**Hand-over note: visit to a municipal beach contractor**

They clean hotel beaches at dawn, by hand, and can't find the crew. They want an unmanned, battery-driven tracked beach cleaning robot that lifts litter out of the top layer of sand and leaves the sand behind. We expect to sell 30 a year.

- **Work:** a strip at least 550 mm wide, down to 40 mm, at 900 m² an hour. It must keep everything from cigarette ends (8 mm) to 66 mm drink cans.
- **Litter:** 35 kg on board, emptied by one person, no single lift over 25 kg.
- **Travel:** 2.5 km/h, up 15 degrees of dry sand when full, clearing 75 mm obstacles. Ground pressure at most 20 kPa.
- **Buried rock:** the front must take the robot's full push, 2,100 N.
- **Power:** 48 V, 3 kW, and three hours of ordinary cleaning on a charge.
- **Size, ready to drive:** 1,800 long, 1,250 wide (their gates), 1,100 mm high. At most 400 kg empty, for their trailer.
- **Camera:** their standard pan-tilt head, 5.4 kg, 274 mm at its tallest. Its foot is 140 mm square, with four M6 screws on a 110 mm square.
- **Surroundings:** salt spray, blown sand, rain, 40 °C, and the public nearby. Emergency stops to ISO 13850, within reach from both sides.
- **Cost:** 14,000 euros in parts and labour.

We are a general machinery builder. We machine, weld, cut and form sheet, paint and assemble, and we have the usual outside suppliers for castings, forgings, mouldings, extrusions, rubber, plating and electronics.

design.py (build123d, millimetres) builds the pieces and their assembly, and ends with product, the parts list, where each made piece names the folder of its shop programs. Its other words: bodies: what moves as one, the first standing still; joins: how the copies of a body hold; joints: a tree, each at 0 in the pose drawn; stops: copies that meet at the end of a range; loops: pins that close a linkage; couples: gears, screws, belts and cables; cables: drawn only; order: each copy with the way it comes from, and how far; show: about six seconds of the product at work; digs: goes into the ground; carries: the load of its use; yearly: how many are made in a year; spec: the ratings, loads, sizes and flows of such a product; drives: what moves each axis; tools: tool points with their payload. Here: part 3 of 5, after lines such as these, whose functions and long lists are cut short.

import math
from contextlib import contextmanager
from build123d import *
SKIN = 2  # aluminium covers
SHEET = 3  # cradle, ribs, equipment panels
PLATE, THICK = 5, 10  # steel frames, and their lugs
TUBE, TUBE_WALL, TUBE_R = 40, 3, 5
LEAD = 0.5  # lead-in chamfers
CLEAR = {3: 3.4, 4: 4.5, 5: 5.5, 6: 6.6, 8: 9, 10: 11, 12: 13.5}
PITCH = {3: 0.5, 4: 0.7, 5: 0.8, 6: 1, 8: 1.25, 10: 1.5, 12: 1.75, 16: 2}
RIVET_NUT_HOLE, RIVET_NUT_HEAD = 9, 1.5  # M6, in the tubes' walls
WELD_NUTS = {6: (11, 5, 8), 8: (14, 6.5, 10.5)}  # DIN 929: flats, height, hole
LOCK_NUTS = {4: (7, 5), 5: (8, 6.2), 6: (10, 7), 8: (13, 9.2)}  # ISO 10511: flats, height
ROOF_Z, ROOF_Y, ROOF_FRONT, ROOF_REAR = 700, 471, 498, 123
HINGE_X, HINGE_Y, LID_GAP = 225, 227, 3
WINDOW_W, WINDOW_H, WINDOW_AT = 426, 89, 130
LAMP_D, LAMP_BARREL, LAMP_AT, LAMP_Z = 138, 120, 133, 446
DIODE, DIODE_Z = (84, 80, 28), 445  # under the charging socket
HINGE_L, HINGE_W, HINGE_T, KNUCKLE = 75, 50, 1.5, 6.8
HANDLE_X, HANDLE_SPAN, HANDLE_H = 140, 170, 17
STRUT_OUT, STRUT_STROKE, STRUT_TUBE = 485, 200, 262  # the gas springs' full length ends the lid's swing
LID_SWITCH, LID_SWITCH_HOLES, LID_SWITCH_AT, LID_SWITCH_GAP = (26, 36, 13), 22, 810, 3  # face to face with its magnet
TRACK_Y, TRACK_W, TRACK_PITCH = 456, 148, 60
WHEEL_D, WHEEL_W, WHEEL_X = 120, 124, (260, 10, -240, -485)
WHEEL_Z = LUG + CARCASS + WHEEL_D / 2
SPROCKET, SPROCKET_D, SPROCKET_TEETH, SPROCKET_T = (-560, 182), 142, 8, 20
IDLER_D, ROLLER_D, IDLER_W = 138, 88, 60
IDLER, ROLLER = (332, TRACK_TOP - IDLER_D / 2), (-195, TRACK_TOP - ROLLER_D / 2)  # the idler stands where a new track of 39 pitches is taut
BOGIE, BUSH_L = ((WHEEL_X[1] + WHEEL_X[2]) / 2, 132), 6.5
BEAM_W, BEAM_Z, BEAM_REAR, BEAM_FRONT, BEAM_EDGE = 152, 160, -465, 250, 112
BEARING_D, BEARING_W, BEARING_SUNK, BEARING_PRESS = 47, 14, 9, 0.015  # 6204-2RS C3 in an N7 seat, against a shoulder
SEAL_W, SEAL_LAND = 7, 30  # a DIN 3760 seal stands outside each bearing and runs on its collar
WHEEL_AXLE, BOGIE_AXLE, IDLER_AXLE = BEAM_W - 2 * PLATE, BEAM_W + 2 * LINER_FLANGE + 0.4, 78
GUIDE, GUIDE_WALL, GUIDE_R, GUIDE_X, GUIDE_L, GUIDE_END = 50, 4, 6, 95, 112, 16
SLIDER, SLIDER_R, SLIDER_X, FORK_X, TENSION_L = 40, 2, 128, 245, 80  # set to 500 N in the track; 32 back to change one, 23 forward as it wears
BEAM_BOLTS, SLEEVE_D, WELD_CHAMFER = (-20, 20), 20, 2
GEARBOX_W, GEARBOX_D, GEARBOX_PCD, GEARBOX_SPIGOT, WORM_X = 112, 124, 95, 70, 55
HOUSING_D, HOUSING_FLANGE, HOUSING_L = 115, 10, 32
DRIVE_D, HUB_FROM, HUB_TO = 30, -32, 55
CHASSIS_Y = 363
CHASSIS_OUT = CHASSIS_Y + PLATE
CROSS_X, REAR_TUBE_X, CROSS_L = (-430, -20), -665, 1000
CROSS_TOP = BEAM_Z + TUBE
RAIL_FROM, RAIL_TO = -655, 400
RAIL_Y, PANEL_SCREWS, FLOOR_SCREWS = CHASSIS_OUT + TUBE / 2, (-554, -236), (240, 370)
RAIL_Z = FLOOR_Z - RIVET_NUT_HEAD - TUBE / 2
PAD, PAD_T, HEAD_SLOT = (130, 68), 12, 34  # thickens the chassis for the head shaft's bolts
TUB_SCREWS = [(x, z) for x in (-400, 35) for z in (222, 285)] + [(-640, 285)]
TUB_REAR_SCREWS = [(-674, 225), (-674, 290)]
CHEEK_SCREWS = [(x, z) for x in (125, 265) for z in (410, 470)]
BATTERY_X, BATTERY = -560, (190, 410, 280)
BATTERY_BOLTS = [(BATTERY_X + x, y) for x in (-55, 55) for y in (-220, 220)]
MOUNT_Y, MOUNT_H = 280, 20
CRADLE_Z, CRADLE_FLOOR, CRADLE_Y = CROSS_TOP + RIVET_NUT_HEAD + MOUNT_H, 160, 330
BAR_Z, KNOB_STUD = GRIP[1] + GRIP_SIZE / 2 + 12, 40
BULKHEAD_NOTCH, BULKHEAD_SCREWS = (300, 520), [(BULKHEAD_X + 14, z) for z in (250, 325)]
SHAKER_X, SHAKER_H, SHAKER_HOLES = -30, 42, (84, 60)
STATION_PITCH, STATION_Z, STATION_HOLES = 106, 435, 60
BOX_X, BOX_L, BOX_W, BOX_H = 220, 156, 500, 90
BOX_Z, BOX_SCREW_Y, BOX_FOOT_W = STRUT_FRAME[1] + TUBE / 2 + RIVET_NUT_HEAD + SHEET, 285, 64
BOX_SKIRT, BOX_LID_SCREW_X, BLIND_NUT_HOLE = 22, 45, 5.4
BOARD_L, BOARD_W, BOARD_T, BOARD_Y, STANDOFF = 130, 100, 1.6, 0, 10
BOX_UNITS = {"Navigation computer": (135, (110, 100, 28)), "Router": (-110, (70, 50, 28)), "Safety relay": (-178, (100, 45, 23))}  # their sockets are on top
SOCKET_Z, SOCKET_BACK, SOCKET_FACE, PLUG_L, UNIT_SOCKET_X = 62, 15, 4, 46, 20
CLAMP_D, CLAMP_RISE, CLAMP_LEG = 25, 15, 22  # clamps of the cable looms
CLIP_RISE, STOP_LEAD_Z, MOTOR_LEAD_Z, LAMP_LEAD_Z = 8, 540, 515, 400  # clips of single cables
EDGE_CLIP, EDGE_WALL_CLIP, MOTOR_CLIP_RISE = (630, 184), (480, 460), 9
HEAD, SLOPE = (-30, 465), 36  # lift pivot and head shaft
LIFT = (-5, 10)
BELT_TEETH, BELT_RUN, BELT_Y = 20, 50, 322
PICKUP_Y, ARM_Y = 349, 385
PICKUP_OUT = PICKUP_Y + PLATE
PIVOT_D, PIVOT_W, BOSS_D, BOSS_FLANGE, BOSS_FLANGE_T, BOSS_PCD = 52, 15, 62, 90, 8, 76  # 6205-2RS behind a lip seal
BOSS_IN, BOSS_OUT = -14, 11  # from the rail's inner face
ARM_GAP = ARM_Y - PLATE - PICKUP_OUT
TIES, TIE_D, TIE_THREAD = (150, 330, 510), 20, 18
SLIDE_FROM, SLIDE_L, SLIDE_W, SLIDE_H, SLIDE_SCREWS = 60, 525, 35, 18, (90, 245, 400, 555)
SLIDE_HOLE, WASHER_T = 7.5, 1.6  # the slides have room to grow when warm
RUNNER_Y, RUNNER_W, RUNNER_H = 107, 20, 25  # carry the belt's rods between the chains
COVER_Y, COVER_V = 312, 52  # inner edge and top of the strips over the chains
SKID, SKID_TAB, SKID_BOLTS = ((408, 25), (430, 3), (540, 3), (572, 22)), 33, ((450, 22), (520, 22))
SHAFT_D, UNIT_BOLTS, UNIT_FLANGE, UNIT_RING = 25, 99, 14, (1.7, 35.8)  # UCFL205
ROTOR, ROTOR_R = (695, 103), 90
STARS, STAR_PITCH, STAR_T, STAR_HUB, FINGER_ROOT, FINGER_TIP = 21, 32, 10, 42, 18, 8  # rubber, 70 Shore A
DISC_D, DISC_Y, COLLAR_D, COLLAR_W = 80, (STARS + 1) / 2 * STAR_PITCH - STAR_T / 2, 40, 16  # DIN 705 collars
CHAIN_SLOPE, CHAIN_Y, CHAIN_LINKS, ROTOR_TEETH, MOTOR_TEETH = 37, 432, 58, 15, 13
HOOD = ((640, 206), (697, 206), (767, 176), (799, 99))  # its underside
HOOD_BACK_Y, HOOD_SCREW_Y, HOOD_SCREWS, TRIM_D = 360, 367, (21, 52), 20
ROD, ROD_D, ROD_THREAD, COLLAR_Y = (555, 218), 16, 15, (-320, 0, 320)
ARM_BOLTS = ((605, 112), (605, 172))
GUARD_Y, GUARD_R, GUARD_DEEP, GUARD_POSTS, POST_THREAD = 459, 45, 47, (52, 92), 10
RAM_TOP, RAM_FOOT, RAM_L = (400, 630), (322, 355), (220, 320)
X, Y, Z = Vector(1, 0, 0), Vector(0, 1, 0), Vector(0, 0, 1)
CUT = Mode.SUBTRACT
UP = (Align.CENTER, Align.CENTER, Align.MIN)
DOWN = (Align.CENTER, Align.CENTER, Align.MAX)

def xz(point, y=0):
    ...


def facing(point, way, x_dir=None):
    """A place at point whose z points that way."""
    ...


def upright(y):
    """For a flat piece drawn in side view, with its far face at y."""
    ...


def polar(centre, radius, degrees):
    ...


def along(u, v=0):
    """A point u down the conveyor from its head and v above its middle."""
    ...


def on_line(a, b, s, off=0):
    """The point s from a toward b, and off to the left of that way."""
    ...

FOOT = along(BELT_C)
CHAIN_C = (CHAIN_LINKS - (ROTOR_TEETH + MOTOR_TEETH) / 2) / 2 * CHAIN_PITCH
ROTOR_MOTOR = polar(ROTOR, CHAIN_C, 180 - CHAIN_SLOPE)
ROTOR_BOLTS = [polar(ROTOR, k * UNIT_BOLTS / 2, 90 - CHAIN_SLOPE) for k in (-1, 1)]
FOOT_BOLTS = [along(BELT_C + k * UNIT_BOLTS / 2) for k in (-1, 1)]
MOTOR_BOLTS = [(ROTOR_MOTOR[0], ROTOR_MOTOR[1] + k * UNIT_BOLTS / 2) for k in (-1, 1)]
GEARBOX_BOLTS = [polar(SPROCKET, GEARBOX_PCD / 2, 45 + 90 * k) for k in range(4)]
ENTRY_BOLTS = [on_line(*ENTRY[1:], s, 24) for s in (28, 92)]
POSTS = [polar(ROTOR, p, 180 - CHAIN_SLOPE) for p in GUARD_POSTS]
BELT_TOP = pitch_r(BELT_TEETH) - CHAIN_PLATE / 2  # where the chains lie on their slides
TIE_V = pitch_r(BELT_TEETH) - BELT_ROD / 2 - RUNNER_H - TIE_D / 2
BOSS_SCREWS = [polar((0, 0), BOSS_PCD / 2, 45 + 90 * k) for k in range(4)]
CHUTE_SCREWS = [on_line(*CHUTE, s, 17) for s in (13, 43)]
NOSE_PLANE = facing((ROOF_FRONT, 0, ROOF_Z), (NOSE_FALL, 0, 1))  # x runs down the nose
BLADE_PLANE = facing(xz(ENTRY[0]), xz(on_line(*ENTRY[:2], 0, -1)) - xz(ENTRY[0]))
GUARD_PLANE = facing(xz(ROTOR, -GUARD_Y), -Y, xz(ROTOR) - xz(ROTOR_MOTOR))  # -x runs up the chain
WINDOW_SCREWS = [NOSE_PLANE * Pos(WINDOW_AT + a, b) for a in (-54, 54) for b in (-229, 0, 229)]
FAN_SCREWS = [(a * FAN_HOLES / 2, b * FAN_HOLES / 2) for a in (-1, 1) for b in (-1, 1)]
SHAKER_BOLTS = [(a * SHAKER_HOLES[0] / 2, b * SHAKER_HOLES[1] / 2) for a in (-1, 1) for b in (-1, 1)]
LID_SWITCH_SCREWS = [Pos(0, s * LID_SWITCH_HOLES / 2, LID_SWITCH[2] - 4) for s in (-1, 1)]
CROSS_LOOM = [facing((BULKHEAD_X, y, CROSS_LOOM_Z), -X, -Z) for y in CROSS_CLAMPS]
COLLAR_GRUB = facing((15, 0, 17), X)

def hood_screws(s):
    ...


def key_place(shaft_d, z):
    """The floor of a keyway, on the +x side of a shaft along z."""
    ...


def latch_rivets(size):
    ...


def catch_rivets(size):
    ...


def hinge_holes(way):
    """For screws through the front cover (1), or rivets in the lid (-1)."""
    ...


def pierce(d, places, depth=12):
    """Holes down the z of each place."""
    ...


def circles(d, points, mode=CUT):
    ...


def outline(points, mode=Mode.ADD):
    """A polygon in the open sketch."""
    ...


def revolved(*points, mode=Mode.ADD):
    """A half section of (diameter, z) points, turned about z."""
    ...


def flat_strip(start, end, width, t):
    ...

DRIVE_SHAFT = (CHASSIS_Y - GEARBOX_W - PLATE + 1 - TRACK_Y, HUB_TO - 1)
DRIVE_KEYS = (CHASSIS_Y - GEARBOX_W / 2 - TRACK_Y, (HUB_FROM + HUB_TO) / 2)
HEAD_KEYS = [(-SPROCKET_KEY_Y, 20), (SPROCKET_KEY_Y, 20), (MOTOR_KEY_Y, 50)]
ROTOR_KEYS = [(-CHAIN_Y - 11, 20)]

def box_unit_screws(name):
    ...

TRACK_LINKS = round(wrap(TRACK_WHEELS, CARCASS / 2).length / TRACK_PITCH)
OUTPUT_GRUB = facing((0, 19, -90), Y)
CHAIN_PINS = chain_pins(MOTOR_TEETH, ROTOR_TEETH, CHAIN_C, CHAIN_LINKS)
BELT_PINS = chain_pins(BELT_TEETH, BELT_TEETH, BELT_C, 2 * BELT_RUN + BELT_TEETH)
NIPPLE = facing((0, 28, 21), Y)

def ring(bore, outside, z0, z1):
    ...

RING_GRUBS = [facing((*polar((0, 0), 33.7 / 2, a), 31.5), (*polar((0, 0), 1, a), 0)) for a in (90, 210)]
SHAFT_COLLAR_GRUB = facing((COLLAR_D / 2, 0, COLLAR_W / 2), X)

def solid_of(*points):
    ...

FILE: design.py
def make_tube_plug():
    with BuildPart() as plug:
        with BuildSketch():
            RectangleRounded(TUBE, TUBE, TUBE_R)
        extrude(amount=3)
        with BuildSketch():
            RectangleRounded(TUBE - 2 * TUBE_WALL, TUBE - 2 * TUBE_WALL, TUBE_R - TUBE_WALL)
            RectangleRounded(TUBE - 2 * TUBE_WALL - 4, TUBE - 2 * TUBE_WALL - 4, 1, mode=CUT)
        extrude(amount=-11)
    return plug.part


def latch_body(size):
    """Base and lever of a draw latch, shut; the bail's end bears on the hook at x = 0."""
    k = size / 60
    with BuildPart() as body:
        with BuildSketch(Plane.XZ):
            outline([(-53 * k, 0), (-15 * k, 0), (-14 * k, 8), (-18 * k, 12), (-50 * k, 12), (-58 * k, 14), (-58 * k, 13), (-50 * k, 11), (-34 * k, 7), (-34 * k, 1), (-53 * k, 1)])
        extrude(amount=6.5 * k, both=True)
        with Locations(*latch_rivets(size)):
            Cylinder(3.4, 20, align=UP, mode=CUT)
        pierce(3.1, latch_rivets(size), 2)
        pierce(2.6, [facing((-22 * k, 10, 5), Y)], 20)
    return body.part


def latch_bail(size):
    k = size / 60
    y, back = 6.5 * k + 1.6, -22 * k
    with BuildPart() as bail:
        with BuildLine() as wire:
            FilletPolyline((back, -y, 5), (1.25, -y, 5), (1.25, y, 5), (back, y, 5), radius=2.5)
        with BuildSketch(Plane((back, -y, 5), z_dir=X)):
            Circle(1.25)
        sweep(path=wire.line)
        with Locations(facing((back, 0, 5), Y)):
            Cylinder(1.2, 2 * y + 3)
    return bail.part


def latch_catch(size):
    with BuildPart() as catch:
        with Locations((5.5, 0, 0)):
            Box(13, size / 3, 1, align=UP)
        with Locations((-0.75, 0, 0)):
            Box(1.5, size / 8, 6.2, align=UP)
        pierce(3.1, catch_rivets(size), 2)
    return catch.part


def hinge_leaf(way):
    """The leaf toward way in x, with its knuckles; the one on the front cover carries the pin."""
    pitch = HINGE_L / 5
    with BuildPart() as leaf:
        with Locations((way * (HINGE_W / 4 + 1.9), 0, 0)):
            Box(HINGE_W / 2 - 3.8, HINGE_L, HINGE_T, align=UP)
        for k in range(-2, 3, 2) if way > 0 else (-1, 1):
            with Locations((way * 2, k * pitch, 0)):
                Box(4, pitch - 0.2, HINGE_T, align=UP)
            with Locations(facing((0, k * pitch, KNUCKLE / 2), Y)):
                Cylinder(KNUCKLE / 2 - 0.02, pitch - 0.2)
        with Locations(facing((0, 0, KNUCKLE / 2), Y)):
            Cylinder(1.7 if way > 0 else 1.75, HINGE_L - 1, mode=Mode.ADD if way > 0 else CUT)
        pierce(CLEAR[4] if way > 0 else 4.1, [Pos(-HINGE_X, -HINGE_Y, -ROOF_Z) * p for p in hinge_holes(way)[3:]], 2)
    return leaf.part


# ---- Bought: electrics
PLUS_POST, MINUS_POST, CHARGE_PORT, POST_D, POST_H = (-40, -150), (40, -150), (-40, 150), 22, 16
MODULE_HOLES = [facing((0, k * STATION_HOLES / 2, 0), -Z) for k in (-1, 1)]


def make_battery():
    length, width, height = BATTERY
    with BuildPart() as battery:
        with BuildSketch():
            RectangleRounded(length, width, 8)
        extrude(amount=height)
        with BuildSketch():
            RectangleRounded(length - 40, width + 54, 6)
            circles(CLEAR[8], [(x - BATTERY_X, y) for x, y in BATTERY_BOLTS])
        extrude(amount=4)
        with Locations(*[(*p, height) for p in (PLUS_POST, MINUS_POST, CHARGE_PORT)]):
            Cylinder(POST_D / 2, POST_H, align=UP)
        pierce(8, [Pos(*PLUS_POST, height + POST_H)], 14)
        with BuildSketch(Plane.XZ.offset(-90), Plane.XZ.offset(70)):  # handles
            with Locations((0, height)):
                RectangleRounded(140, 80, 18)
                RectangleRounded(120, 60, 8, mode=CUT)
        extrude(amount=20)
    return battery.part


def make_main_fuse():
    """Screwed onto the battery's post; its cover reaches down over the post."""
    with BuildPart() as fuse:
        with BuildSketch(Plane.XY.offset(2 - POST_H)):
            with Locations((0, -14)):
                RectangleRounded(32, 60, 8)
        extrude(amount=POST_H + 30)
        Cylinder(POST_D / 2 + 1, POST_H, align=DOWN, mode=CUT)
        Cylinder(4, 12, align=DOWN)
    return fuse.part


def make_terminal_cap():  # drawn free: it stretches over the post
    bore = POST_D - 0.6
    return solid_of((bore, -POST_H), (POST_D + 6, -POST_H), (POST_D + 6, 4), (16, 12), (0, 12), (0, 0), (bore, 0))


def make_charge_diode():
    with BuildPart() as diode:
        with BuildSketch():
            RectangleRounded(*DIODE[:2], 4)
        extrude(amount=DIODE[2])
        with Locations((0, 0, DIODE[2])):  # its three plugs
            Box(DIODE[0] - 12, 18, 8, align=UP)
        pierce(5, MODULE_HOLES, 9)
    return diode.part


def make_lid_switch():
    with BuildPart() as switch:
        Box(*LID_SWITCH, align=UP)
        pierce(CLEAR[4], LID_SWITCH_SCREWS, LID_SWITCH[2])
        with Locations(*LID_SWITCH_SCREWS):
            Cylinder(4.5, 5, align=UP, mode=CUT)
    return switch.part


def make_lid_magnet():
    with BuildPart() as magnet:
        Box(*LID_SWITCH, align=DOWN)
    return magnet.part


def cable_holder(bore, rise, foot, start, end, hole=0):
    """A loop for cables along y, over a foot from start to end in x."""
    with BuildPart() as holder:
        add(flat_strip(start, end, foot, SKIN))
        with Locations(facing((0, 0, rise), Y)):
            Cylinder(rise - 0.5, 12)
            Cylinder(bore / 2, foot + 2, mode=CUT)
        if hole:
            pierce(hole, [Pos(CLAMP_LEG, 0, SKIN)], SKIN)
    return holder.part


def make_loom_clamp():
    return cable_holder(CLAMP_D, CLAMP_RISE, 12, 0, CLAMP_LEG + 6, CLEAR[5])


def make_cable_clip():
    return cable_holder(9, CLIP_RISE, 20, -10, 10)


def make_motor_clip():
    return cable_holder(11, MOTOR_CLIP_RISE, 20, -10, 10)


# On the equipment panels, from the rear: width, height, depth, cooling fins
MODULES = {"Contactor": (64, 90, 62, 0), "Distribution block": (90, 110, 70, 0), "Track driver": (90, 130, 52, 9),
           "Pickup driver": (80, 110, 40, 7), "Solar charger": (84, 110, 38, 7), "Converter 12 V": (74, 100, 34, 7), "Converter 24 V": (74, 100, 34, 7)}
PANEL_MODULES = {"right": ("Contactor", "Contactor", "Distribution block", "Track driver", "Pickup driver"),
                 "left": ("Solar charger", "Converter 12 V", "Converter 24 V", "Track driver", "Pickup driver")}


def module(name):
    """Its back lies on z = 0 and its keyed sockets at the upper end, +y."""
    width, height, depth, fins = MODULES[name]
    with BuildPart() as unit:
        with BuildSketch():
            RectangleRounded(width, height, 4)
        extrude(amount=depth)
        if fins:
            with Locations((0, 0, depth)):
                with GridLocations(width / (fins + 1), 1, fins - 1, 1):
                    Box(5, height, 16, mode=CUT)
        with Locations((0, height / 2 + 4, depth / 2)):
            Box(width - 12, 8, depth - 12)
        pierce(5, MODULE_HOLES, 9)
    return unit.part


def box_unit(name):
    y, size = BOX_UNITS[name]
    ears = [Pos(0, -y, -STANDOFF) * p for p in box_unit_screws(name)]
    with BuildPart() as unit:
        with BuildSketch():
            RectangleRounded(*size[:2], 4)
        extrude(amount=size[2] - 4)
        with Locations((UNIT_SOCKET_X, 0), (-UNIT_SOCKET_X, 0)):
            Box(16, size[1] - 6, size[2], align=UP)
        with Locations(*ears):
            Box(16, 12, SKIN, align=DOWN)
        pierce(CLEAR[3], ears, 3)
    return unit.part


# ---- Bought: fasteners
def screw(head, d, length):
    """head: "button" ISO 7380, "cap" ISO 4762, "hex" ISO 4017, "flange" DIN 6921 or "set" ISO 4026."""
    with BuildPart() as part:
        revolved((0, -length), (0.85 * d, -length), (d, 0.075 * d - length), (d, 0), (0, 0))
        if head == "button":
            dk, k = {3: 5.7, 4: 7.6, 5: 9.5, 6: 10.5, 8: 14, 10: 17.5}[d], 0.55 * d
            revolved((0, 0), (dk, 0), (dk, 0.15 * k), (0.82 * dk, 0.6 * k), (0.45 * dk, k), (0, k))
        elif head == "cap":
            k = d
            Cylinder({8: 13, 12: 18}[d] / 2, k, align=UP)
        elif head == "set":
            k = 0
        else:
            flats, k = {12: (16, 11.5), 16: (24, 10)}[d]
            with BuildSketch():
                RegularPolygon(flats / 2, 6, major_radius=False)
            extrude(amount=k)
            if head == "flange":
                revolved((0, 0), (26.6, 0), (26.6, 1.8), (15, 4), (0, 4))
        if head in ("button", "cap", "set"):
            with BuildSketch(Plane.XY.offset(k)):
                RegularPolygon({"button": 0.31, "cap": 0.39, "set": 0.25}[head] * d, 6, major_radius=False)
            extrude(amount=-0.35 * d, mode=CUT)
    return part.part


def nut(d, flats, height, flange=0):
    with BuildPart() as part:
        with BuildSketch():
            RegularPolygon(flats / 2, 6, major_radius=False)
        extrude(amount=height)
        if flange:
            revolved((0, 0), (flange, 0), (flange, 1.8), (flats - 1, 4), (0, 4))
        Cylinder(d / 2, 3 * height, mode=CUT)
    return part.part


def rivet(d, grip):
    """A blind rivet, as set."""
    return solid_of((0, -grip - 1.3 * d), (0.9 * d, -grip - 1.3 * d), (1.1 * d, -grip - d), (1.43 * d, -grip - 0.4 * d), (1.43 * d, -grip), (d, -grip), (d, 0),
                    (2.1 * d, 0), (2.1 * d, 0.15 * d), (d, 0.43 * d), (0, 0.3 * d))


def e_clip(groove, outside, t):
    with BuildPart() as clip:
        add(ring(groove, outside, 0, t))
        Box(outside, 0.82 * groove, 3 * t, align=(Align.MAX, Align.CENTER, Align.CENTER), mode=CUT)
    return clip.part


def make_standoff():
    return solid_of((0, 0), (4.29, 0), (4.29, SKIN), (4.2, SKIN), (4.2, STANDOFF), (3, STANDOFF), (3, STANDOFF - 4), (0, STANDOFF - 4))


def make_blind_nut():
    return solid_of((4, -SKIN), (BLIND_NUT_HOLE + 0.09, -SKIN), (BLIND_NUT_HOLE + 0.09, 0), (8, 0), (8, 9), (0, 9), (0, 5), (4, 5))


def make_rivet_nut():
    """As set in the wall of a tube."""
    return solid_of((7.2, RIVET_NUT_HEAD), (13, RIVET_NUT_HEAD), (13, 0), (RIVET_NUT_HOLE, 0), (RIVET_NUT_HOLE, -TUBE_WALL), (12, -TUBE_WALL), (12, -4.5), (8.9, -4.5),
                    (8.9, -11.2), (6, -11.2), (6, -4.7), (7.2, -4.7))


def weld_nut(d):
    flats, height, hole = WELD_NUTS[d]
    with BuildPart() as part:
        add(nut(d, flats, height))
        add(ring(d + 1, hole - 0.1, -0.8, 0))  # its pilot
    return part.part


# ---- Piece list
ALUMINIUM, STEEL, INOX = "aluminium 5052-H32", "mild steel S235", "stainless steel 304"
WHITE, BLACK, GREY, SAGE = "#eef1f4 paint", "#1b1c1e paint", "#46494c paint", "#b3c2bc paint"
MADE = [
    (ALUMINIUM, WHITE, "Right side panel, Left side panel, Nose panel, Rear panel, Front cover, Lid, Right lid cheek, Left lid cheek, Lid ledge, Cover ledge, Vent grille, Tub side, Tub rear"),
    (ALUMINIUM, "aluminium", "Equipment panel, Electronics box, Box foot, Box lid, Bulkhead, Chute, Switch bracket"),
    (STEEL, WHITE, "Hood, Guard plate, Guard band"),
    (STEEL, BLACK, "Chassis side, Head pad, Cross tube, Tube sleeve, Rear tube, Frame rail, Battery tray, Gantry cheek, Gantry tube, Camera plate, Ram lug, Gantry strut pin, Track beam, "
                   "Roller lug, Bogie plate, Tension guide, Guide end, Slider, Fork web, Fork leg, Sprocket hub, Pickup rail, Ram fork, Chain cover, Cradle, Clamp bar, Rod collar, Arm spacer"),
    (STEEL, GREY, "Right arm, Left arm, Guard post"),
    (STEEL, "zinc steel", "Right lid rib, Left lid rib, Lid strut pin, Bearing housing, End washer, Pivot boss, Motor spacer"),
    ("structural steel S355", BLACK, "Hinge bracket"),
    ("structural steel S355", "zinc steel", "Ram pin"),
    ("structural steel S355", GREY, "Entry plate, Skid"),
    ("wear steel 450 HB", BLACK, "Track sprocket"),
    (INOX, "stainless steel", "Drive shaft, Wheel axle, Bogie axle, Idler axle, Wheel collar, Bogie collar, Bogie bush, Tie bar, Cross rod, Head shaft, Foot shaft, Rotor shaft, "
                              "Pivot spacer, Rotor disc, Litter box, Litter box end, Box handle"),
    ("aluminium 6061-T6", "black anodised aluminium", "Road wheel, Idler, Top roller"),
    ("aluminium 6063-T6", "aluminium", "Star spacer"),
    ("acetal (POM)", "black plastic", "Belt slide, Belt runner"),
    ("acrylic", "#14161f plastic", "Window"),
    ("rubber EPDM", "black rubber", "Hinge seal"),
    ("rubber NR", "black rubber", "Finger star"),
    ("foam", "black rubber", "Lid gasket, Box gasket"),  # closed-cell EPDM
    ("FR4", "green plastic", "Controller board"),
]

PIECES = {name: {"folder": name.lower().replace(" ", "_"), "material": material, "finish": finish} for material, finish, names in MADE for name in names.split(", ")}


def thread(d, places, length, male=False, pitch=None):
    """Threads that run down the z of each place."""
    return [{"male": male, "d": d, "pitch": pitch or PITCH[d], "from": list(p.position), "to": list((p * Pos(0, 0, -length)).position)} for p in places]


def buy(title, *parts):
    """A bought part or unit; each of its parts is (name, material, finish, grams) and its threads."""
    for name, material, finish, grams, *threads in parts:
        PIECES[name] = {"bought": title, "material": material, "finish": finish, "grams": grams, **({"threads": threads[0]} if threads else {})}


def panel_thread(d, pitch, length, top=0):
    return thread(d, [Pos(0, 0, top)], length, True, pitch)


def nut_thread(d, pitch, height):
    return thread(d, [Pos(0, 0, height)], height, pitch=pitch)


ALLOY, PLASTIC, RUBBER = "aluminium A380", "PC", "rubber NR"
buy(f"rubber track {TRACK_W} x {TRACK_PITCH} x {TRACK_LINKS}, steel cord", ("Track", RUBBER, "black rubber", 11000))
buy("brushless worm gear motor 48 V 1000 W, 30:1, hollow shaft 30, Hall sensors, 24 V spring brake with hand release, IP65",
    ("Track gearmotor", ALLOY, BLACK, 12200, thread(8, [facing((*polar((0, 0), GEARBOX_PCD / 2, 45 + 90 * k), s * GEARBOX_W / 2), s * Z) for s in (-1, 1) for k in range(4)], 18)),
    ("Track gearmotor output", "steel C45", "steel", 820))
buy("brushless worm gear motor 48 V 250 W, 20:1, hollow shaft 25, Hall sensors, IP65", ("Conveyor gearmotor", ALLOY, BLACK, 3600),
    ("Conveyor gearmotor output", "steel C45", "steel", 460, thread(6, [OUTPUT_GRUB], 6.5)))
buy("brushless worm gear motor 48 V 400 W, 10:1, keyed shaft 20, Hall sensors, IP65",
    ("Rotor gearmotor", ALLOY, BLACK, 4000, thread(10, [Pos(k * UNIT_BOLTS / 2, 0) for k in (-1, 1)], 12)), ("Rotor gearmotor output", "steel C45", "steel", 1000))
for name, teeth, bore, hub, key, grams in (("Belt", BELT_TEETH, SHAFT_D, 45, 8, 420), ("Rotor", ROTOR_TEETH, SHAFT_D, 45, 8, 300), ("Motor", MOTOR_TEETH, 20, 37, 6, 210)):
    buy(f"sprocket 08B-1, {teeth} teeth, bore {bore}, keyway {key}", (f"{name} sprocket", "steel C45", "blackened steel", grams, thread(6, [facing((hub / 2, 0, 14), X)], hub / 2 - bore / 2 - 3)))
buy(f"roller chain 08B-1, simplex, {CHAIN_LINKS} pitches", ("Rotor chain", "steel C45", "#3a2622 paint", 510))
buy(f"conveyor roller chain 08B, two strands {2 * BELT_Y} apart, {len(BELT_PINS)} pitches, with cross rods, 5 mm wire mesh and rubber flights", ("Sieve belt", INOX, "blackened steel", 12800))
buy("two-bolt flange ball bearing 205, triple-lip seals, bore 25, bolts 99 apart", ("Flange unit", "cast iron", GREY, 480),
    ("Flange unit ring", "bearing steel 100Cr6", "steel", 105, thread(6, RING_GRUBS, 4.3)), ("Grease cap", "HDPE", "#12905c plastic", 0.4))
buy("ball bearing 6206-2RS, 30 x 62 x 16", ("Drive bearing inner", "bearing steel 100Cr6", "steel", 80), ("Drive bearing outer", "bearing steel 100Cr6", "steel", 120))
buy("ball bearing 6204-2RS C3, 20 x 47 x 14", ("Wheel bearing inner", "bearing steel 100Cr6", "steel", 36), ("Wheel bearing outer", "bearing steel 100Cr6", "steel", 70))
buy("ball bearing 6205-2RS, 25 x 52 x 15", ("Pivot bearing inner", "bearing steel 100Cr6", "steel", 46), ("Pivot bearing outer", "bearing steel 100Cr6", "steel", 84))
SEALS = {"Lip seal": (35, 52), "Wheel seal": (SEAL_LAND, BEARING_D), "Pivot seal": (SHAFT_D, PIVOT_D)}
for (name, (bore, outside)), grams in zip(SEALS.items(), (14, 12, 18)):
    buy(f"shaft seal {bore} x {outside} x {SEAL_W}, NBR, DIN 3760 AS", (name, "rubber NBR", "black rubber", grams))
buy("flanged plain bush 18 x 20 x 6, flange 26, plastic", ("Bogie liner", "PA6", "dark grey plastic", 0.8))
buy("shaft collar DIN 705 A 25, stainless", ("Shaft collar", INOX, "stainless steel", 92, thread(8, [SHAFT_COLLAR_GRUB], 7.5)))
buy(f"star knob 40, M8x{KNOB_STUD} stud, DIN 6336", ("Star knob", STEEL, "black plastic", 37, panel_thread(8, 1.25, KNOB_STUD)))
buy("parallel key DIN6885 A 8 x 7 x 20, steel C45", ("Short key", "steel C45", "steel", 8))
buy("parallel key DIN6885 A 8 x 7 x 50, steel C45", ("Long key", "steel C45", "steel", 21))
buy("electric linear actuator 24 V, 3500 N, 6 mm/s, 2.8 A, stroke 100, eyes for 12 mm pins, self-locking, with potentiometer and end switches, IP66",
    ("Lift actuator", ALLOY, "aluminium", 1300), ("Lift actuator rod", INOX, "stainless steel", 330))
buy(f"gas spring with eyes 8/18, stroke {STRUT_STROKE}, length {STRUT_OUT}, 150 N", ("Gas spring", STEEL, BLACK, 190), ("Gas spring rod", "steel C45", "chrome", 105))
buy(f"gas spring with eyes and locking tube 8/18, stroke {STRUT_STROKE}, length {STRUT_OUT}, 150 N", ("Locking gas spring", STEEL, BLACK, 190), ("Locking gas spring rod", "steel C45", "chrome", 260))
buy("vibration motor 24 V 50 W, 3000 rpm, 600 N, IP65", ("Shaker", ALLOY, BLACK, 1340), ("Shaker rotor", "steel C45", "steel", 740))
buy("rubber buffer mount 25 x 20 M6, stud 18 mm and tapped hole", ("Rubber mount", RUBBER, "black rubber", 28, panel_thread(6, 1, 18) + thread(6, [Pos(0, 0, MOUNT_H)], 8)))
buy("vehicle pan-tilt camera 12 V 40 W, a worm gear motor on each axis, slip ring, wiper and lamps, IP66",
    ("Camera damper", ALLOY, BLACK, 500), ("Camera base", ALLOY, SAGE, 1400), ("Camera yoke", ALLOY, SAGE, 1700), ("Camera pods", ALLOY, SAGE, 1800),
    ("Camera lens", "glass", "#0c0e12 plastic", 10), ("Camera wiper", RUBBER, "black rubber", 5), ("Camera lamps", PLASTIC, "chrome", 20))
buy("LED headlamp 24 V 30 W with halo ring, sealed, panel mount", ("Headlamp", ALLOY, "#2b2e33 paint", 620, panel_thread(LAMP_BARREL, 2, 28)),
    ("Headlamp ring", PLASTIC, "#e8b070 plastic", 12), ("Headlamp lens", "glass", "chrome", 18))
buy("lock ring M120 x 2, aluminium", ("Lamp nut", ALLOY, BLACK, 50, nut_thread(LAMP_BARREL, 2, 8)))
buy("ultrasonic range sensor 24 V 0.5 W, RS-485, M30, IP67", ("Sonar", PLASTIC, "black plastic", 70, panel_thread(30, 1.5, 30)))
buy(f"safety contact edge {TRIM_D} x {2 * ARM_Y}, push-on, 24 V, with end resistor, IP65", ("Hood lip", "rubber EPDM", "black rubber", 270))
buy("emergency stop switch for a 22 mm hole, head 40, latching, 2 NC, IP66", ("Stop button", PLASTIC, "black plastic", 45, panel_thread(22, 1.5, 18)), ("Stop head", PLASTIC, "#c8141c plastic", 15))
buy("guard collar for a 22 mm stop button", ("Stop guard", PLASTIC, "#e6d21e plastic", 14))
buy("push button 22 mm, stainless, 1 NO, IP67", ("Button body", INOX, "stainless steel", 38, panel_thread(22, 1.5, 16)), ("Green cap", PLASTIC, "#12603c plastic", 2),
    ("Blue cap", PLASTIC, "#183c8c plastic", 2), ("Steel cap", INOX, "stainless steel", 8))
buy("pilot lamp 22 mm, red LED 24 V 0.3 W", ("Pilot lamp", PLASTIC, "#f0141e plastic", 20, panel_thread(22, 1.5, 16)))
buy("battery isolator switch 60 V 200 A, M30", ("Isolator", PLASTIC, "#c8141c plastic", 140, panel_thread(30, 1.5, 20)))
buy("charging socket 60 V 30 A with cap and two pilot contacts that its plug opens, M30, IP67", ("Charging socket", PLASTIC, "black plastic", 60, panel_thread(30, 1.5, 20)))
buy("warning loudspeaker 100 mm, 24 V 10 W, with voice module and grille", ("Speaker", PLASTIC, "black plastic", 380, panel_thread(100, 2, 16)))
buy("lock ring M100 x 2, plastic", ("Speaker nut", PLASTIC, "black plastic", 20, nut_thread(100, 2, 8)))
buy("fan 70 x 25, 24 V 3 W, IP55, with threaded inserts", ("Fan", PLASTIC, "black plastic", 70, thread(4, [Pos(*p, 25) for p in FAN_SCREWS], 12)))
buy("LED message display 12 V 15 W, serial, IP65", ("Display", PLASTIC, "black plastic", 900, thread(3, [Pos((NOSE_PLANE.inverse() * p).position - X * WINDOW_AT) for p in WINDOW_SCREWS], 8)))
buy("semi-flexible solar panel 18 V 110 W with junction box", ("Solar panel", "PET", "#e4e8ec plastic", 1500), ("Solar cells", "glass", "#39465c plastic", 90))
buy(f"bow handle {HANDLE_SPAN} with grip, M4", ("Handle", STEEL, BLACK, 90, thread(4, [facing((0, s * HANDLE_SPAN / 2, 0), -Z) for s in (-1, 1)], 8)))
buy("fin antenna 4G, self-adhesive", ("Fin antenna", "ABS", "#eef1f4 plastic", 90))
buy("satellite navigation antenna 5 V, self-adhesive", ("Satellite antenna", "ABS", "black plastic", 50))
buy("remote control receiver 12 V 1 W on a self-adhesive foot", ("Radio pod", "ABS", "black plastic", 80), ("Radio foot", "ABS", "black plastic", 15))
buy("rubber grommet for a 20 mm hole, bore 14", ("Grommet", "rubber EPDM", "black rubber", 3))
buy("sealed in-line plug and socket, 4 pins, 60 V 3 A", ("Line plug", "PA6", "black plastic", 14))
for kind, title in (("Signal", "M12, up to 8 pins, 4 A"), ("Power", "M12 L, 16 A"), ("Antenna", "coaxial, 50 ohm")):
    buy(f"circular connector {title}, panel, front mount, IP67", (f"{kind} socket", "brass C360", "nickel", 21, panel_thread(16, 1.5, SOCKET_BACK) + thread(12, [Pos(0, 0, SOCKET_FACE)], 9, pitch=1)))
    buy(f"circular cable plug {title}, straight, IP67", (f"{kind} plug", "PA6", "black plastic", 22, panel_thread(12, 1, 8)))
buy("ribbed plug for square tube 40 x 40 x 3", ("Tube plug", "HDPE", "black plastic", 7))
for name, size, grams in (("Long", 60, 24), ("Short", 45, 14)):
    buy(f"toggle latch {size} with wire bail, stainless", (f"{name} latch", INOX, "stainless steel", grams), (f"{name} latch bail", INOX, "stainless steel", 3))
    buy(f"catch plate for toggle latch {size}, stainless", (f"{name} catch", INOX, "stainless steel", 2))
buy(f"butt hinge {HINGE_L} x {HINGE_W}, stainless", ("Hinge pin leaf", INOX, "stainless steel", 32), ("Hinge lid leaf", INOX, "stainless steel", 24))
buy("LiFePO4 battery 51.2 V 100 Ah, 200 A peak, with management board, protection, thermistors, charge port and handles, IP67",
    ("Battery", STEEL, BLACK, 42000, thread(8, [Pos(*PLUS_POST, BATTERY[2] + POST_H)], 14)))
buy("battery terminal fuse 150 A 80 V, M8, in an insulating cover", ("Main fuse", PLASTIC, "#c8141c plastic", 110, panel_thread(8, 1.25, 12)))
buy("rubber cap for a battery terminal", ("Terminal cap", "rubber EPDM", "black rubber", 8))
buy("blocking diode module 80 V, two fused inputs of 30 A, potted", ("Charge diode", ALLOY, "aluminium", 280, thread(5, MODULE_HOLES, 9)))
for name, title, grams in (
        ("Contactor", "sealed contactor 48 V 200 A with precharge and mirror contact, coil 24 V 4 W", 500),
        ("Distribution block", "fused distribution block 60 V 200 A, a live and a switched bus, five ways, IP65", 600),
        ("Track driver", "brushless motor driver 48 V 50 A, CAN, with brake output, potted", 750), ("Pickup driver", "brushless motor driver 48 V 20 A, CAN, potted", 420),
        ("Solar charger", "boost solar charge controller 18 V to 58 V, 150 W, potted", 400), ("Converter 12 V", "DC converter 48 V to 12 V, 10 A, potted", 380),
        ("Converter 24 V", "DC converter 48 V to 24 V, 15 A, potted", 380)):
    buy(title, (name, ALLOY if MODULES[name][3] else PLASTIC, "aluminium" if MODULES[name][3] else "black plastic", grams, thread(5, MODULE_HOLES, 9)))
buy("fanless navigation computer 12 V 15 W with satellite receiver and attitude sensor", ("Navigation computer", ALLOY, BLACK, 520))
buy("4G router 12 V 3 W", ("Router", ALLOY, BLACK, 120))
buy("two-channel safety relay 24 V 2 W with monitored reset, three contacts of 8 A", ("Safety relay", PLASTIC, "#e6d21e plastic", 190))
buy("magnetic safety switch 24 V, 2 NC, on within 5 mm, IP67", ("Lid switch", PLASTIC, "#c8141c plastic", 30))
buy("coded magnet for a safety switch", ("Lid magnet", PLASTIC, "#c8141c plastic", 25))
buy("cable clamp for looms to 25 mm, nylon, M5", ("Loom clamp", "PA6", "black plastic", 4))
buy("self-adhesive cable clip for cables to 9 mm, nylon", ("Cable clip", "PA6", "black plastic", 2))
buy("self-adhesive cable clip for cables to 11 mm, nylon", ("Motor clip", "PA6", "black plastic", 2))
buy("closed-end press-in spacer M3, 10 long, for a 4.2 hole, steel", ("Standoff", STEEL, "zinc steel", 0.9, thread(3, [Pos(0, 0, STANDOFF)], 4)))
buy("self-clinching blind nut M4, closed end, steel", ("Blind nut", STEEL, "zinc steel", 3, thread(4, [Pos(0, 0, -SKIN) * Rot(180, 0, 0)], 7)))
buy("blind rivet nut M6, flat head, sheet 0.5-3, steel", ("Rivet nut", STEEL, "zinc steel", 4.3, thread(6, [Pos(0, 0, -4.7)], 6.5)))
for d, grams in ((6, 3), (8, 6)):
    buy(f"hexagon weld nut M{d}, DIN 929", (f"Weld nut M{d}", STEEL, BLACK, grams, nut_thread(d, PITCH[d], WELD_NUTS[d][1])))
for length, grams in ((25, 46), (30, 50), (35, 53), (60, 72)):  # those without a nut lock by their patch
    buy(f"hex flange bolt M12 x {length}, class 8.8, zinc plated, DIN 6921{', with locking patch' * (length < 35)}", (f"Flange bolt M12x{length}", STEEL, "zinc steel", grams, panel_thread(12, 1.75, length)))
buy("serrated flange nut M12, class 8, zinc plated, DIN 6923", ("Flange nut M12", STEEL, "zinc steel", 22, nut_thread(12, 1.75, 12)))
PANEL_NUTS = {16: (19, 2.8), 22: (27, 3), 30: (36, 5)}  # flats and height
for (d, (flats, height)), grams in zip(PANEL_NUTS.items(), (2.6, 6.4, 17)):
    buy(f"thin panel nut M{d}x1.5, hexagon {flats}, {height} thick, brass", (f"Panel nut M{d}", "brass C360", "nickel", grams, nut_thread(d, 1.5, height)))
buy("blind rivet 3 x 6, dome, aluminium, grip 1.5 to 3.5", ("Latch rivet", ALUMINIUM, "aluminium", 0.3))
buy("blind rivet 4 x 8, dome, aluminium, grip 3 to 5", ("Hinge rivet", ALUMINIUM, "aluminium", 0.6))
buy("blind rivet 4 x 10, dome, aluminium, white, grip 4.5 to 6.5", ("Rib rivet", ALUMINIUM, WHITE, 0.6))
for name in ("Latch rivet", "Hinge rivet", "Rib rivet", "Rivet nut"):
    PIECES[name]["set"] = True
STANDARD = {"Ram clip": "DIN6799 10", "Strut clip": "DIN6799 6", **{f"Lock nut M{d}": f"ISO10511 M{d}" for d in LOCK_NUTS},
            "Washer M6": "ISO7089 M6", "Nut M16": "ISO4035 M16", "Tension screw": f"ISO4017 M16x{TENSION_L}",
            **{f"Set screw M{size}": f"ISO4026 M{size}" for size in ("6x5", "6x8", "8x8")},
            **{f"Cap screw M{size}": f"ISO4762 M{size}" for size in ("8x30", "12x65")},
            **{f"Screw M{size}": f"ISO7380 M{size}" for size in "3x5 3x10 4x8 4x10 4x12 4x20 5x6 5x8 5x10 5x12 6x10 6x12 6x16 6x20 6x40 6x45 6x50 8x16 8x20 8x50 10x16 10x20".split()}}
PIECES.update({name: {"bought": title} for name, title in STANDARD.items()})
PIECES["Guard screw"] = {"bought": "ISO7380 M5x10", "finish": WHITE}


# ---- Where each copy stands, in the order of assembly
PLACES, BODIES, JOINS, JOINTS, COUPLES, LOOPS = {name: [] for name in PIECES}, {"chassis": []}, [], [], [], []
STEPS = [[]]  # the order, and the groups that are open on the bench
HERE = Location()
FLIP = Rot(180, 0, 0)


def way_of(place, way=Z):
    """A direction of that place, in the product."""
    return (place * Pos(way)).position - place.position


def copy(name, place, body="chassis"):
    PLACES[name].append(place)
    BODIES.setdefault(body, []).append(f"{name}-{len(PLACES[name])}")
    return BODIES[body][-1]


def step(copies, way=None, travel=None, **words):
    STEPS[-1].append({"put": copies, **({"from": [round(c, 6) for c in way], "travel": travel} if way else {}), **words})
    return copies


def put(name, place, way=None, travel=None, body="chassis", **words):
    return step([copy(name, place, body)], way, travel, **words)[0]


def fit(name, places, travel, body="chassis"):
    """Screws, nuts and fittings: each comes down its own z."""
    ways = {}
    for place in places:
        ways.setdefault(tuple(round(c, 6) + 0 for c in way_of(place)), []).append(copy(name, place, body))
    return [c for way, copies in ways.items() for c in step(copies, way, travel)]


@contextmanager
def bench(name, way, travel=None, **words):
    STEPS.append([])
    yield
    steps = STEPS.pop()
    STEPS[-1].append({"group": name, "steps": steps})
    step([f"@{name}"], way, travel, **words)


def join(how, first, *others):
    JOINS.extend([first, other, how] for other in others)


def joint(name, on, at, axis=Y, kind="hinge", moves=None, **words):
    JOINTS.append({"name": name, "type": kind, "on": on, "moves": moves or name, "at": list(at), "axis": list(axis), **words})


def across(point, y, s, x_dir=X):
    """A place on an axis across the robot, its z toward side s."""
    return facing(xz(point, y), s * Y, x_dir)


def side_plate(s, inner, t):
    """For a flat piece in side view whose inner face is that far from the middle."""
    return upright(inner + t if s > 0 else -inner)


def behind(places, depth):
    """The places of nuts on the far side."""
    return [p * Pos(0, 0, -depth) * FLIP for p in places]


MOUNTS = [Pos(x, s * MOUNT_Y, CROSS_TOP) for x in CROSS_X for s in (-1, 1)]
POSTS_TOP = Pos(BATTERY_X, 0, CROSS_TOP + PLATE + BATTERY[2] + POST_H)


def build_chassis():
    tubes = [put("Cross tube", Pos(CROSS_X[0], 0, CROSS_TOP - TUBE / 2))]
    sides, rails = [put("Chassis side", side_plate(-1, CHASSIS_Y, PLATE), -Y, 150)], {}
    tubes.append(put("Cross tube", Pos(CROSS_X[1], 0, CROSS_TOP - TUBE / 2), Y, 150))
    tubes.append(put("Rear tube", Pos(REAR_TUBE_X, 0, CROSS_TOP - TUBE / 2), -X, 60))
    sides.append(put("Chassis side", side_plate(1, CHASSIS_Y, PLATE), Y, 150))
    for s, side in zip((-1, 1), sides):
        rails[s] = put("Frame rail", Pos((RAIL_FROM + RAIL_TO) / 2, s * RAIL_Y, RAIL_Z) * Rot(0, 0, 90), s * Y, 100)
        join("weld", side, *tubes, rails[s], put("Head pad", side_plate(s, CHASSIS_OUT, PAD_T), s * Y, 20))
        join("weld", side, *fit("Weld nut M8", [across(p, s * CHASSIS_Y, -s) for p in CHEEK_SCREWS], 15))
    tray = put("Battery tray", Pos(0, 0, CROSS_TOP), Z, 300)
    join("weld", tray, tubes[0], tubes[2], *fit("Weld nut M8", [Pos(*p, CROSS_TOP) * FLIP for p in BATTERY_BOLTS], 15))
    for x, tube in zip(CROSS_X, tubes):
        join("weld", tube, *fit("Tube sleeve", [Pos(x, s * TRACK_Y + y, BEAM_Z) for s in (-1, 1) for y in BEAM_BOLTS], 45))
        join("press", tube, *fit("Tube plug", [across((x, CROSS_TOP - TUBE / 2), s * CROSS_L / 2, s) for s in (-1, 1)], 15))
    for s, rail in rails.items():
        join("press", rail, *fit("Tube plug", [facing((x, s * RAIL_Y, RAIL_Z), way) for x, way in ((RAIL_FROM, -X), (RAIL_TO, X))], 15))
    fit("Rivet nut", MOUNTS + [Pos(x, s * RAIL_Y, RAIL_Z + TUBE / 2) for s in (-1, 1) for x in PANEL_SCREWS + FLOOR_SCREWS], 15)
    put("Tub rear", HERE, -X, 50)
    for s in (-1, 1):
        put("Tub side", side_plate(s, CHASSIS_OUT, SKIN), s * Y, 140)
        fit("Screw M5x8", [across(p, s * (CHASSIS_OUT + SKIN), s) for p in TUB_SCREWS + TUB_REAR_SCREWS], 140)


def build_wheel(name, piece, width, kind, centre, on, way, travel):
    """A wheel with its bearings, seals, axle and collars; it turns on the body named by on."""
    seat = Pos(0, 0, width / 2 - BEARING_SUNK - BEARING_W)
    with bench(name, way, travel):
        wheel_copy = put(piece, centre, body=name)
        for end in (centre, centre * FLIP):
            rings = step([copy("Wheel bearing outer", end * seat, name), copy("Wheel bearing inner", end * seat, on)], way_of(end), 40)
            join("press", wheel_copy, rings[0])
            if end is centre:
                put(f"{kind} axle", centre, -way_of(centre), 160, on)
        join("press", wheel_copy, *fit("Wheel seal", [end * Pos(0, 0, width / 2 - 1 - SEAL_W) for end in (centre, centre * FLIP)], 25, name))
        fit("Bogie collar" if kind == "Bogie" else "Wheel collar", [end * seat * Pos(0, 0, BEARING_W) for end in (centre, centre * FLIP)], 25, on)
    joint(name, on, centre.position)
    return wheel_copy


def build_track_unit(side, s):
    middle, wheels = Pos(0, s * TRACK_Y, 0), {}
    axle_bolts = lambda point, half, body="chassis": fit("Flange bolt M12x25", [middle * across(point, k * half, k) for k in (-1, 1)], 30, body)

    def add_wheel(name, piece, width, kind, point, on, way, travel):
        wheels[f"{side} {name}"] = build_wheel(f"{side} {name}", piece, width, kind, middle * across(point, 0, 1), on, way, travel)

    with bench(f"{side} beam", -Z, 150):
        beam = put("Track beam", middle)
        guide = put("Tension guide", middle * Pos(GUIDE_X + GUIDE_L / 2, 0, BEAM_Z + GUIDE / 2) * Rot(0, 0, 90), Z, 60)
        join("weld", guide, put("Guide end", middle * facing((GUIDE_X - GUIDE_END, 0, BEAM_Z + GUIDE / 2), X), Z, 60))
        join("weld", beam, guide, *[put("Roller lug", middle * Pos(xz(ROLLER)) * side_plate(k, IDLER_AXLE / 2, PLATE), Z, 60) for k in (-1, 1)])
        with bench(f"{side} tensioner", X, 170):
            slider, web = put("Slider", middle * Pos(SLIDER_X, 0, IDLER[1])), put("Fork web", middle * facing((FORK_X, 0, IDLER[1]), X), X, 20)
            join("weld", web, slider, *[put("Fork leg", middle * Pos(xz(IDLER)) * side_plate(k, IDLER_AXLE / 2, PLATE), k * Y, 20) for k in (-1, 1)])
            add_wheel("idler", "Idler", IDLER_W, "Idler", IDLER, "chassis", X, 100)
            axle_bolts(IDLER, IDLER_AXLE / 2 + PLATE)
        fit("Nut M16", [middle * facing((GUIDE_X - GUIDE_END, 0, IDLER[1]), -X)], 20)
        fit("Tension screw", [middle * facing((SLIDER_X - TENSION_L, 0, IDLER[1]), -X)], TENSION_L + 5)
        add_wheel("top roller", "Top roller", IDLER_W, "Idler", ROLLER, "chassis", Z, 80)
        axle_bolts(ROLLER, IDLER_AXLE / 2 + PLATE)
    bolts = [middle * Pos(x, y, CROSS_TOP) for x in CROSS_X for y in BEAM_BOLTS]
    fit("Flange bolt M12x60", bolts, 65)
    fit("Flange nut M12", behind(bolts, TUBE + PLATE), 100)
    put("Wheel axle", middle * across(BOGIE, 0, 1), -Z, 100)
    bogie = f"{side} bogie"

    def add_bogie_plate(k, way=None):
        with bench(f"{bogie} plate {k}", way, 20):
            plate = put("Bogie plate", middle * Pos(xz(BOGIE)) * side_plate(k, BOGIE_AXLE / 2, PLATE), body=bogie)
            join("press", plate, put("Bogie liner", middle * across(BOGIE, k * BOGIE_AXLE / 2, k), -k * Y, 10, bogie))

    with bench(bogie, -Z, 110):
        add_bogie_plate(-1)
        for name, x in (("second wheel", WHEEL_X[1]), ("third wheel", WHEEL_X[2])):
            add_wheel(name, "Road wheel", WHEEL_W, "Bogie", (x, WHEEL_Z), bogie, Y, 20)
        add_bogie_plate(1, Y)
        for x in WHEEL_X[1:3]:
            axle_bolts((x, WHEEL_Z), BOGIE_AXLE / 2 + PLATE, bogie)
    fit("Bogie bush", [middle * across(BOGIE, k * BEAM_W / 2, k) for k in (-1, 1)], 15)
    axle_bolts(BOGIE, BEAM_W / 2 + BUSH_L)
    joint(bogie, "chassis", xz(BOGIE, s * TRACK_Y), range=[-2, 2], holds_by="load")

    drive, axis, wall = f"{side} track", across(SPROCKET, s * TRACK_Y, s), across(SPROCKET, s * CHASSIS_OUT, s)
    gearbox = across(SPROCKET, s * (CHASSIS_Y - GEARBOX_W / 2), -1)
    step([copy("Track gearmotor", gearbox), copy("Track gearmotor output", gearbox, drive)], path=[[0, -6 * s, 0], [0, 0, 400]])
    with bench(f"{side} drive shaft", s * Y, 300):
        housing = put("Bearing housing", wall)
        join("press", housing, put("Lip seal", wall * Pos(0, 0, HOUSING_L - 8), s * Y, 15))
        join("press", housing, step([copy("Drive bearing outer", wall), copy("Drive bearing inner", wall, drive)], -s * Y, 25)[0])
        put("Drive shaft", axis, s * Y, 170, drive)
        fit("Long key", [axis * key_place(DRIVE_D, z) for z in DRIVE_KEYS], 60, drive)
    fit("Cap screw M8x30", [across(p, s * (CHASSIS_OUT + HOUSING_FLANGE), s) for p in GEARBOX_BOLTS], 35)
    with bench(f"{side} sprocket", s * Y, 120):
        hub = put("Sprocket hub", axis, body=drive)
        sprocket = put("Track sprocket", axis * Pos(0, 0, -SPROCKET_T / 2), s * Y, 70, drive)
        join("weld", hub, sprocket)
    ends = [axis * Pos(0, 0, HUB_TO), axis * Pos(0, 0, DRIVE_SHAFT[0] - 1) * FLIP]
    fit("End washer", ends, 5, drive)
    fit("Flange bolt M12x25", [p * Pos(0, 0, PLATE) for p in ends], 30, drive)
    joint(drive, "chassis", axis.position)
    for name, x in (("front wheel", WHEEL_X[0]), ("rear wheel", WHEEL_X[-1])):
        add_wheel(name, "Road wheel", WHEEL_W, "Wheel", (x, WHEEL_Z), "chassis", -Z, 100)
        axle_bolts((x, WHEEL_Z), BEAM_W / 2)
    track = put("Track", middle * upright(0), in_place="wound")  # a closed loop, levered over the wheels from outside with the idler backed off
    COUPLES.extend({"follows": name, "drive": drive, "between": [wheel_copy, sprocket], "belt": track} for name, wheel_copy in wheels.items())


def build_cradle():
    mounts, foot = [p * Pos(0, 0, RIVET_NUT_HEAD) for p in MOUNTS], Pos(SHAKER_X, 0, CRADLE_Z + SHEET)
    fit("Rubber mount", mounts, 25)
    with bench("cradle", Z, 350):
        put("Cradle", HERE)
        step([copy("Shaker", foot), copy("Shaker rotor", foot * facing((0, 0, SHAKER_H), Y), "shaker")], Z, 20)
        screws = [foot * Pos(*p, 6) for p in SHAKER_BOLTS]
        fit("Screw M6x20", screws, 25)
        fit("Lock nut M6", behind(screws, 6 + SHEET), 15)
    fit("Screw M6x10", [p * Pos(0, 0, MOUNT_H + SHEET) for p in mounts], 15)
    joint("shaker", "chassis", (SHAKER_X, 0, CRADLE_Z + SHEET + SHAKER_H))
    with bench("bulkhead", Z, 300):
        put("Bulkhead", HERE)
        fit("Loom clamp", CROSS_LOOM, 10)
        screws = [p * Pos(CLAMP_LEG, 0, SKIN) for p in CROSS_LOOM]
        fit("Screw M5x12", screws, 40)
        fit("Lock nut M5", behind(screws, 2 * SKIN), 10)
    put("Chute", HERE, Z, 220)
    for s in (-1, 1):
        step([copy("Screw M5x6", across(p, s * (CHASSIS_Y - SKIN), -s)) for p in BULKHEAD_SCREWS], path=[[0, -12 * s, 0], [0, 0, 400]])
        fit("Screw M5x6", [across(p, s * (CHASSIS_Y - SKIN), -s) for p in CHUTE_SCREWS], 10)
    battery = put("Battery", Pos(BATTERY_X, 0, CROSS_TOP + PLATE), Z, 400)
    fit("Screw M8x16", [Pos(*p, CROSS_TOP + PLATE + 4) for p in BATTERY_BOLTS], 20)
    put("Main fuse", POSTS_TOP * Pos(*PLUS_POST), Z, 20)
    join("press", battery, put("Terminal cap", POSTS_TOP * Pos(*MINUS_POST), Z, 20))


DOWN_BELT, OFF_BELT = xz(FOOT) - xz(HEAD), xz(along(0, 1)) - xz(HEAD)
CHAIN_PLANE = across(ROTOR_MOTOR, -CHAIN_Y, -1, xz(ROTOR) - xz(ROTOR_MOTOR))
MOTOR_SPROCKET = CHAIN_PLANE * Rot(0, 0, CHAIN_PINS[-2][1])
ROTOR_SPROCKET = CHAIN_PLANE * Pos(CHAIN_C, 0) * Rot(0, 0, CHAIN_PINS[CHAIN_LINKS // 2 - 3][1])


def fit_sprocket(name, place, way, travel, body, key_top=15.5):
    sprocket = put(name, place, way, travel, body)
    fit("Set screw M6x8", [place * facing((key_top + 8, 0, 14), X)], 12, body)
    return sprocket


def fit_flange_unit(place, on, body):
    step([copy("Flange unit", place, on), copy("Grease cap", place * NIPPLE, on), copy("Flange unit ring", place, body)], way_of(place), 140)
    fit("Set screw M6x5", [place * p * Pos(0, 0, 5 - (33.7 - SHAFT_D) / 2) for p in RING_GRUBS], 6, body)


def build_belt_shaft(name, point, body):
    axis = across(point, 0, 1, DOWN_BELT)
    with bench(name, Y, 120):
        put(name, axis, body=body)
        fit("Short key", [axis * key_place(SHAFT_D, z) for z, _ in HEAD_KEYS[:2]], 10, body)
        return [fit_sprocket("Belt sprocket", across(point, s * BELT_Y, -s, DOWN_BELT), s * Y, 230, body) for s in (-1, 1)]


def build_rail(side, s):
    with bench(f"{side} rail", s * Y if s > 0 else None, 200):
        rail = put("Pickup rail", side_plate(s, PICKUP_Y, PLATE), body="pickup")
        down = xz(RAM_FOOT) - xz(RAM_TOP)
        join("weld", rail, put("Ram fork", across(RAM_FOOT, s * PICKUP_Y, -s, down.cross(-s * Y)), -s * Y, 10, "pickup"))
        join("weld", rail, put("Chain cover", Pos(0, s * (PICKUP_Y + COVER_Y) / 2), -s * Y, 10, "pickup"))
        pivot = across(HEAD, s * PICKUP_Y, s)
        with bench(f"{side} pivot", -s * Y, 20):
            boss, seat = put("Pivot boss", pivot, body="pickup"), pivot * Pos(0, 0, BOSS_OUT - PIVOT_W)
            join("press", boss, step([copy("Pivot bearing outer", seat, "pickup"), copy("Pivot bearing inner", seat, "conveyor")], s * Y, 25)[0])
            join("press", boss, *fit("Pivot seal", [pivot * Pos(0, 0, BOSS_IN + SEAL_W) * FLIP], 15, "pickup"))
        fit("Screw M6x12", [pivot * Pos(*p, PLATE) for p in BOSS_SCREWS], 15, "pickup")
        put("Belt slide", across(along(SLIDE_FROM + SLIDE_L / 2, BELT_TOP - SLIDE_H / 2), s * PICKUP_Y, s, DOWN_BELT), -s * Y, 40, "pickup")
        screws = [across(along(u, BELT_TOP - SLIDE_H / 2), s * PICKUP_OUT, s) for u in SLIDE_SCREWS]
        fit("Screw M6x50", screws, 55, "pickup")
        fit("Washer M6", behind(screws, PLATE + SLIDE_W), 15, "pickup")
        fit("Lock nut M6", behind(screws, PLATE + SLIDE_W + WASHER_T), 15, "pickup")

def build_pickup():
    outside = lambda points, y: [across(p, s * y, s) for s in (-1, 1) for p in points]
    build_rail("right", -1)
    with bench("deck", Y, 50):
        step([copy("Tie bar", across(along(u, TIE_V), 0, 1, OFF_BELT), "pickup") for u in TIES])
        fit("Belt runner", [facing(xz(along(SLIDE_FROM + SLIDE_L / 2, TIE_V + TIE_D / 2), s * RUNNER_Y), OFF_BELT, DOWN_BELT) for s in (-1, 1)], 20, "pickup")
        fit("Screw M6x40", [facing(xz(along(u, TIE_V - TIE_D / 2), s * RUNNER_Y), -OFF_BELT) for u in TIES for s in (-1, 1)], 45, "pickup")
    head, foot = build_belt_shaft("Head shaft", HEAD, "conveyor"), build_belt_shaft("Foot shaft", FOOT, "foot shaft")
    with bench("cross rod", Y, 60):
        put("Cross rod", across(ROD, 0, 1), body="pickup")
        for y, s in ((COLLAR_Y[1], 1), (COLLAR_Y[0], -1), (COLLAR_Y[2], 1)):
            place = across(ROD, y + s * ARM_GAP / 2, -s, Z)
            put("Rod collar", place, s * Y, 400, "pickup")
            fit("Set screw M6x8", [place * COLLAR_GRUB * Pos(0, 0, 1)], 12, "pickup")
    build_rail("left", 1)
    fit("Screw M10x20", outside([along(u, TIE_V) for u in TIES], PICKUP_OUT), 25, "pickup")
    put("Entry plate", BLADE_PLANE, X, 100, "pickup")
    step([copy("Lock nut M8", p, "pickup") for p in behind(outside(ENTRY_BOLTS, PICKUP_OUT), 2 * PLATE)], -Z, 140)
    fit("Screw M8x20", outside(ENTRY_BOLTS, PICKUP_OUT), 25, "pickup")
    for s in (-1, 1):
        fit_flange_unit(across(FOOT, s * PICKUP_OUT, s, s * DOWN_BELT), "pickup", "foot shaft")
    step([copy("Flange nut M12", p, "pickup") for p in behind(outside(FOOT_BOLTS, PICKUP_OUT), PLATE)], -Z, 140)
    fit("Flange bolt M12x35", outside(FOOT_BOLTS, PICKUP_OUT + UNIT_FLANGE), 40, "pickup")
    belt = put("Sieve belt", across(HEAD, 0, -1, DOWN_BELT), body="pickup", in_place="threaded")
    with bench("skid", -Z, 50):
        join("weld", put("Skid", HERE, body="pickup"), *fit("Weld nut M8", behind(outside(SKID_BOLTS, PICKUP_Y), SHEET), 15, "pickup"))
    fit("Screw M8x16", outside(SKID_BOLTS, PICKUP_OUT), 20, "pickup")
    flange = across(ROTOR_MOTOR, -PICKUP_Y, -1, Z)
    step([copy("Rotor gearmotor", flange, "pickup"), copy("Rotor gearmotor output", MOTOR_SPROCKET * Pos(0, 0, PICKUP_Y - CHAIN_Y), "rotor drive")], Y, 120)
    fit("Screw M10x16", [across(p, -PICKUP_OUT, -1) for p in MOTOR_BOLTS], 20, "pickup")
    collars = [across(ROD, s * PICKUP_OUT, s, Z) for s in (-1, 1)]
    fit("Rod collar", collars, 30, "pickup")
    fit("Set screw M6x8", [p * COLLAR_GRUB * Pos(0, 0, 1) for p in collars], 12, "pickup")
    fit("Arm spacer", outside(ARM_BOLTS, PICKUP_OUT), 30, "pickup")
    fit("Lock nut M8", behind(outside(ARM_BOLTS, PICKUP_OUT), PLATE), 15, "pickup")
    axis = across(ROTOR, 0, 1, way_of(ROTOR_SPROCKET, X))
    with bench("rotor", X, 150):
        put("Rotor shaft", axis, body="rotor")
        put("Finger star", axis, Y, 460, "rotor")
        for end in (axis, axis * FLIP):
            for k in range(1, STARS + 1):
                put("Star spacer" if k % 2 else "Finger star", end * Pos(0, 0, k * STAR_PITCH / 2), way_of(end), 480 - k * STAR_PITCH / 2, "rotor")
            fit("Rotor disc", [end * Pos(0, 0, DISC_Y)], 120, "rotor")
            fit("Shaft collar", [end * Pos(0, 0, DISC_Y + SHEET)], 120, "rotor")
            fit("Set screw M8x8", [end * Pos(0, 0, DISC_Y + SHEET) * SHAFT_COLLAR_GRUB * Pos(0, 0, LEAD)], 12, "rotor")
    with bench("right arm", -Y, 110):
        join("weld", put("Right arm", HERE, body="pickup"), *fit("Guard post", [across(p, -ARM_Y, -1) for p in POSTS], 10, "pickup"))
    join("glue", put("Left arm", HERE, Y, 80, "pickup"), *fit("Cable clip", [across(EDGE_CLIP, ARM_Y, 1, Z)], 10, "pickup"))
    fit("Screw M8x50", outside(ARM_BOLTS, ARM_Y), 55, "pickup")
    fit("Screw M8x16", outside([ROD], ARM_Y), 20, "pickup")
    for s in (-1, 1):
        fit_flange_unit(across(ROTOR, s * ARM_Y, s, xz(ROTOR_BOLTS[1]) - xz(ROTOR)), "pickup", "rotor")
    step([copy("Flange nut M12", p, "pickup") for p in behind(outside(ROTOR_BOLTS, ARM_Y), PLATE)], -Z, 160)
    fit("Flange bolt M12x35", outside(ROTOR_BOLTS, ARM_Y + UNIT_FLANGE), 40, "pickup")
    fit("Short key", [axis * key_place(SHAFT_D, ROTOR_KEYS[0][0])], 10, "rotor")
    wheels = fit_sprocket("Rotor sprocket", ROTOR_SPROCKET, -Y, 35, "rotor"), fit_sprocket("Motor sprocket", MOTOR_SPROCKET, -Y, 35, "rotor drive", 12.5)
    chain = put("Rotor chain", CHAIN_PLANE, body="pickup", in_place="threaded")
    with bench("guard", -Y, 60):
        join("weld", put("Guard plate", GUARD_PLANE, body="pickup"), put("Guard band", GUARD_PLANE, Y, 10, "pickup"))
    fit("Guard screw", [across(p, -GUARD_Y - SKIN, -1) for p in POSTS], 15, "pickup")
    with bench("hood", X + Z, 100):
        edge = xz(HOOD[3]) - xz(HOOD[2])
        join("glue", put("Hood", HERE, body="pickup"), put("Hood lip", across(on_line(HOOD[3], HOOD[2], 0, -SKIN / 2), 0, 1, edge), edge.normalized(), 15, "pickup"))
    fit("Screw M5x8", hood_screws(-1) + hood_screws(1), 15, "pickup")
    joint("lift", "chassis", xz(HEAD), -Y, moves="pickup", range=list(LIFT))
    joint("conveyor", "chassis", xz(HEAD), -Y)
    joint("foot shaft", "pickup", xz(FOOT), -Y)
    joint("rotor drive", "pickup", xz(ROTOR_MOTOR, -PICKUP_Y))
    joint("rotor", "pickup", xz(ROTOR))
    COUPLES.extend({"follows": "foot shaft", "drive": "conveyor", "between": list(pair), "belt": belt} for pair in zip(foot, head))
    COUPLES.append({"follows": "rotor", "drive": "rotor drive", "between": list(wheels), "belt": chain})


BOX = Pos(BOX_X, 0, BOX_Z)
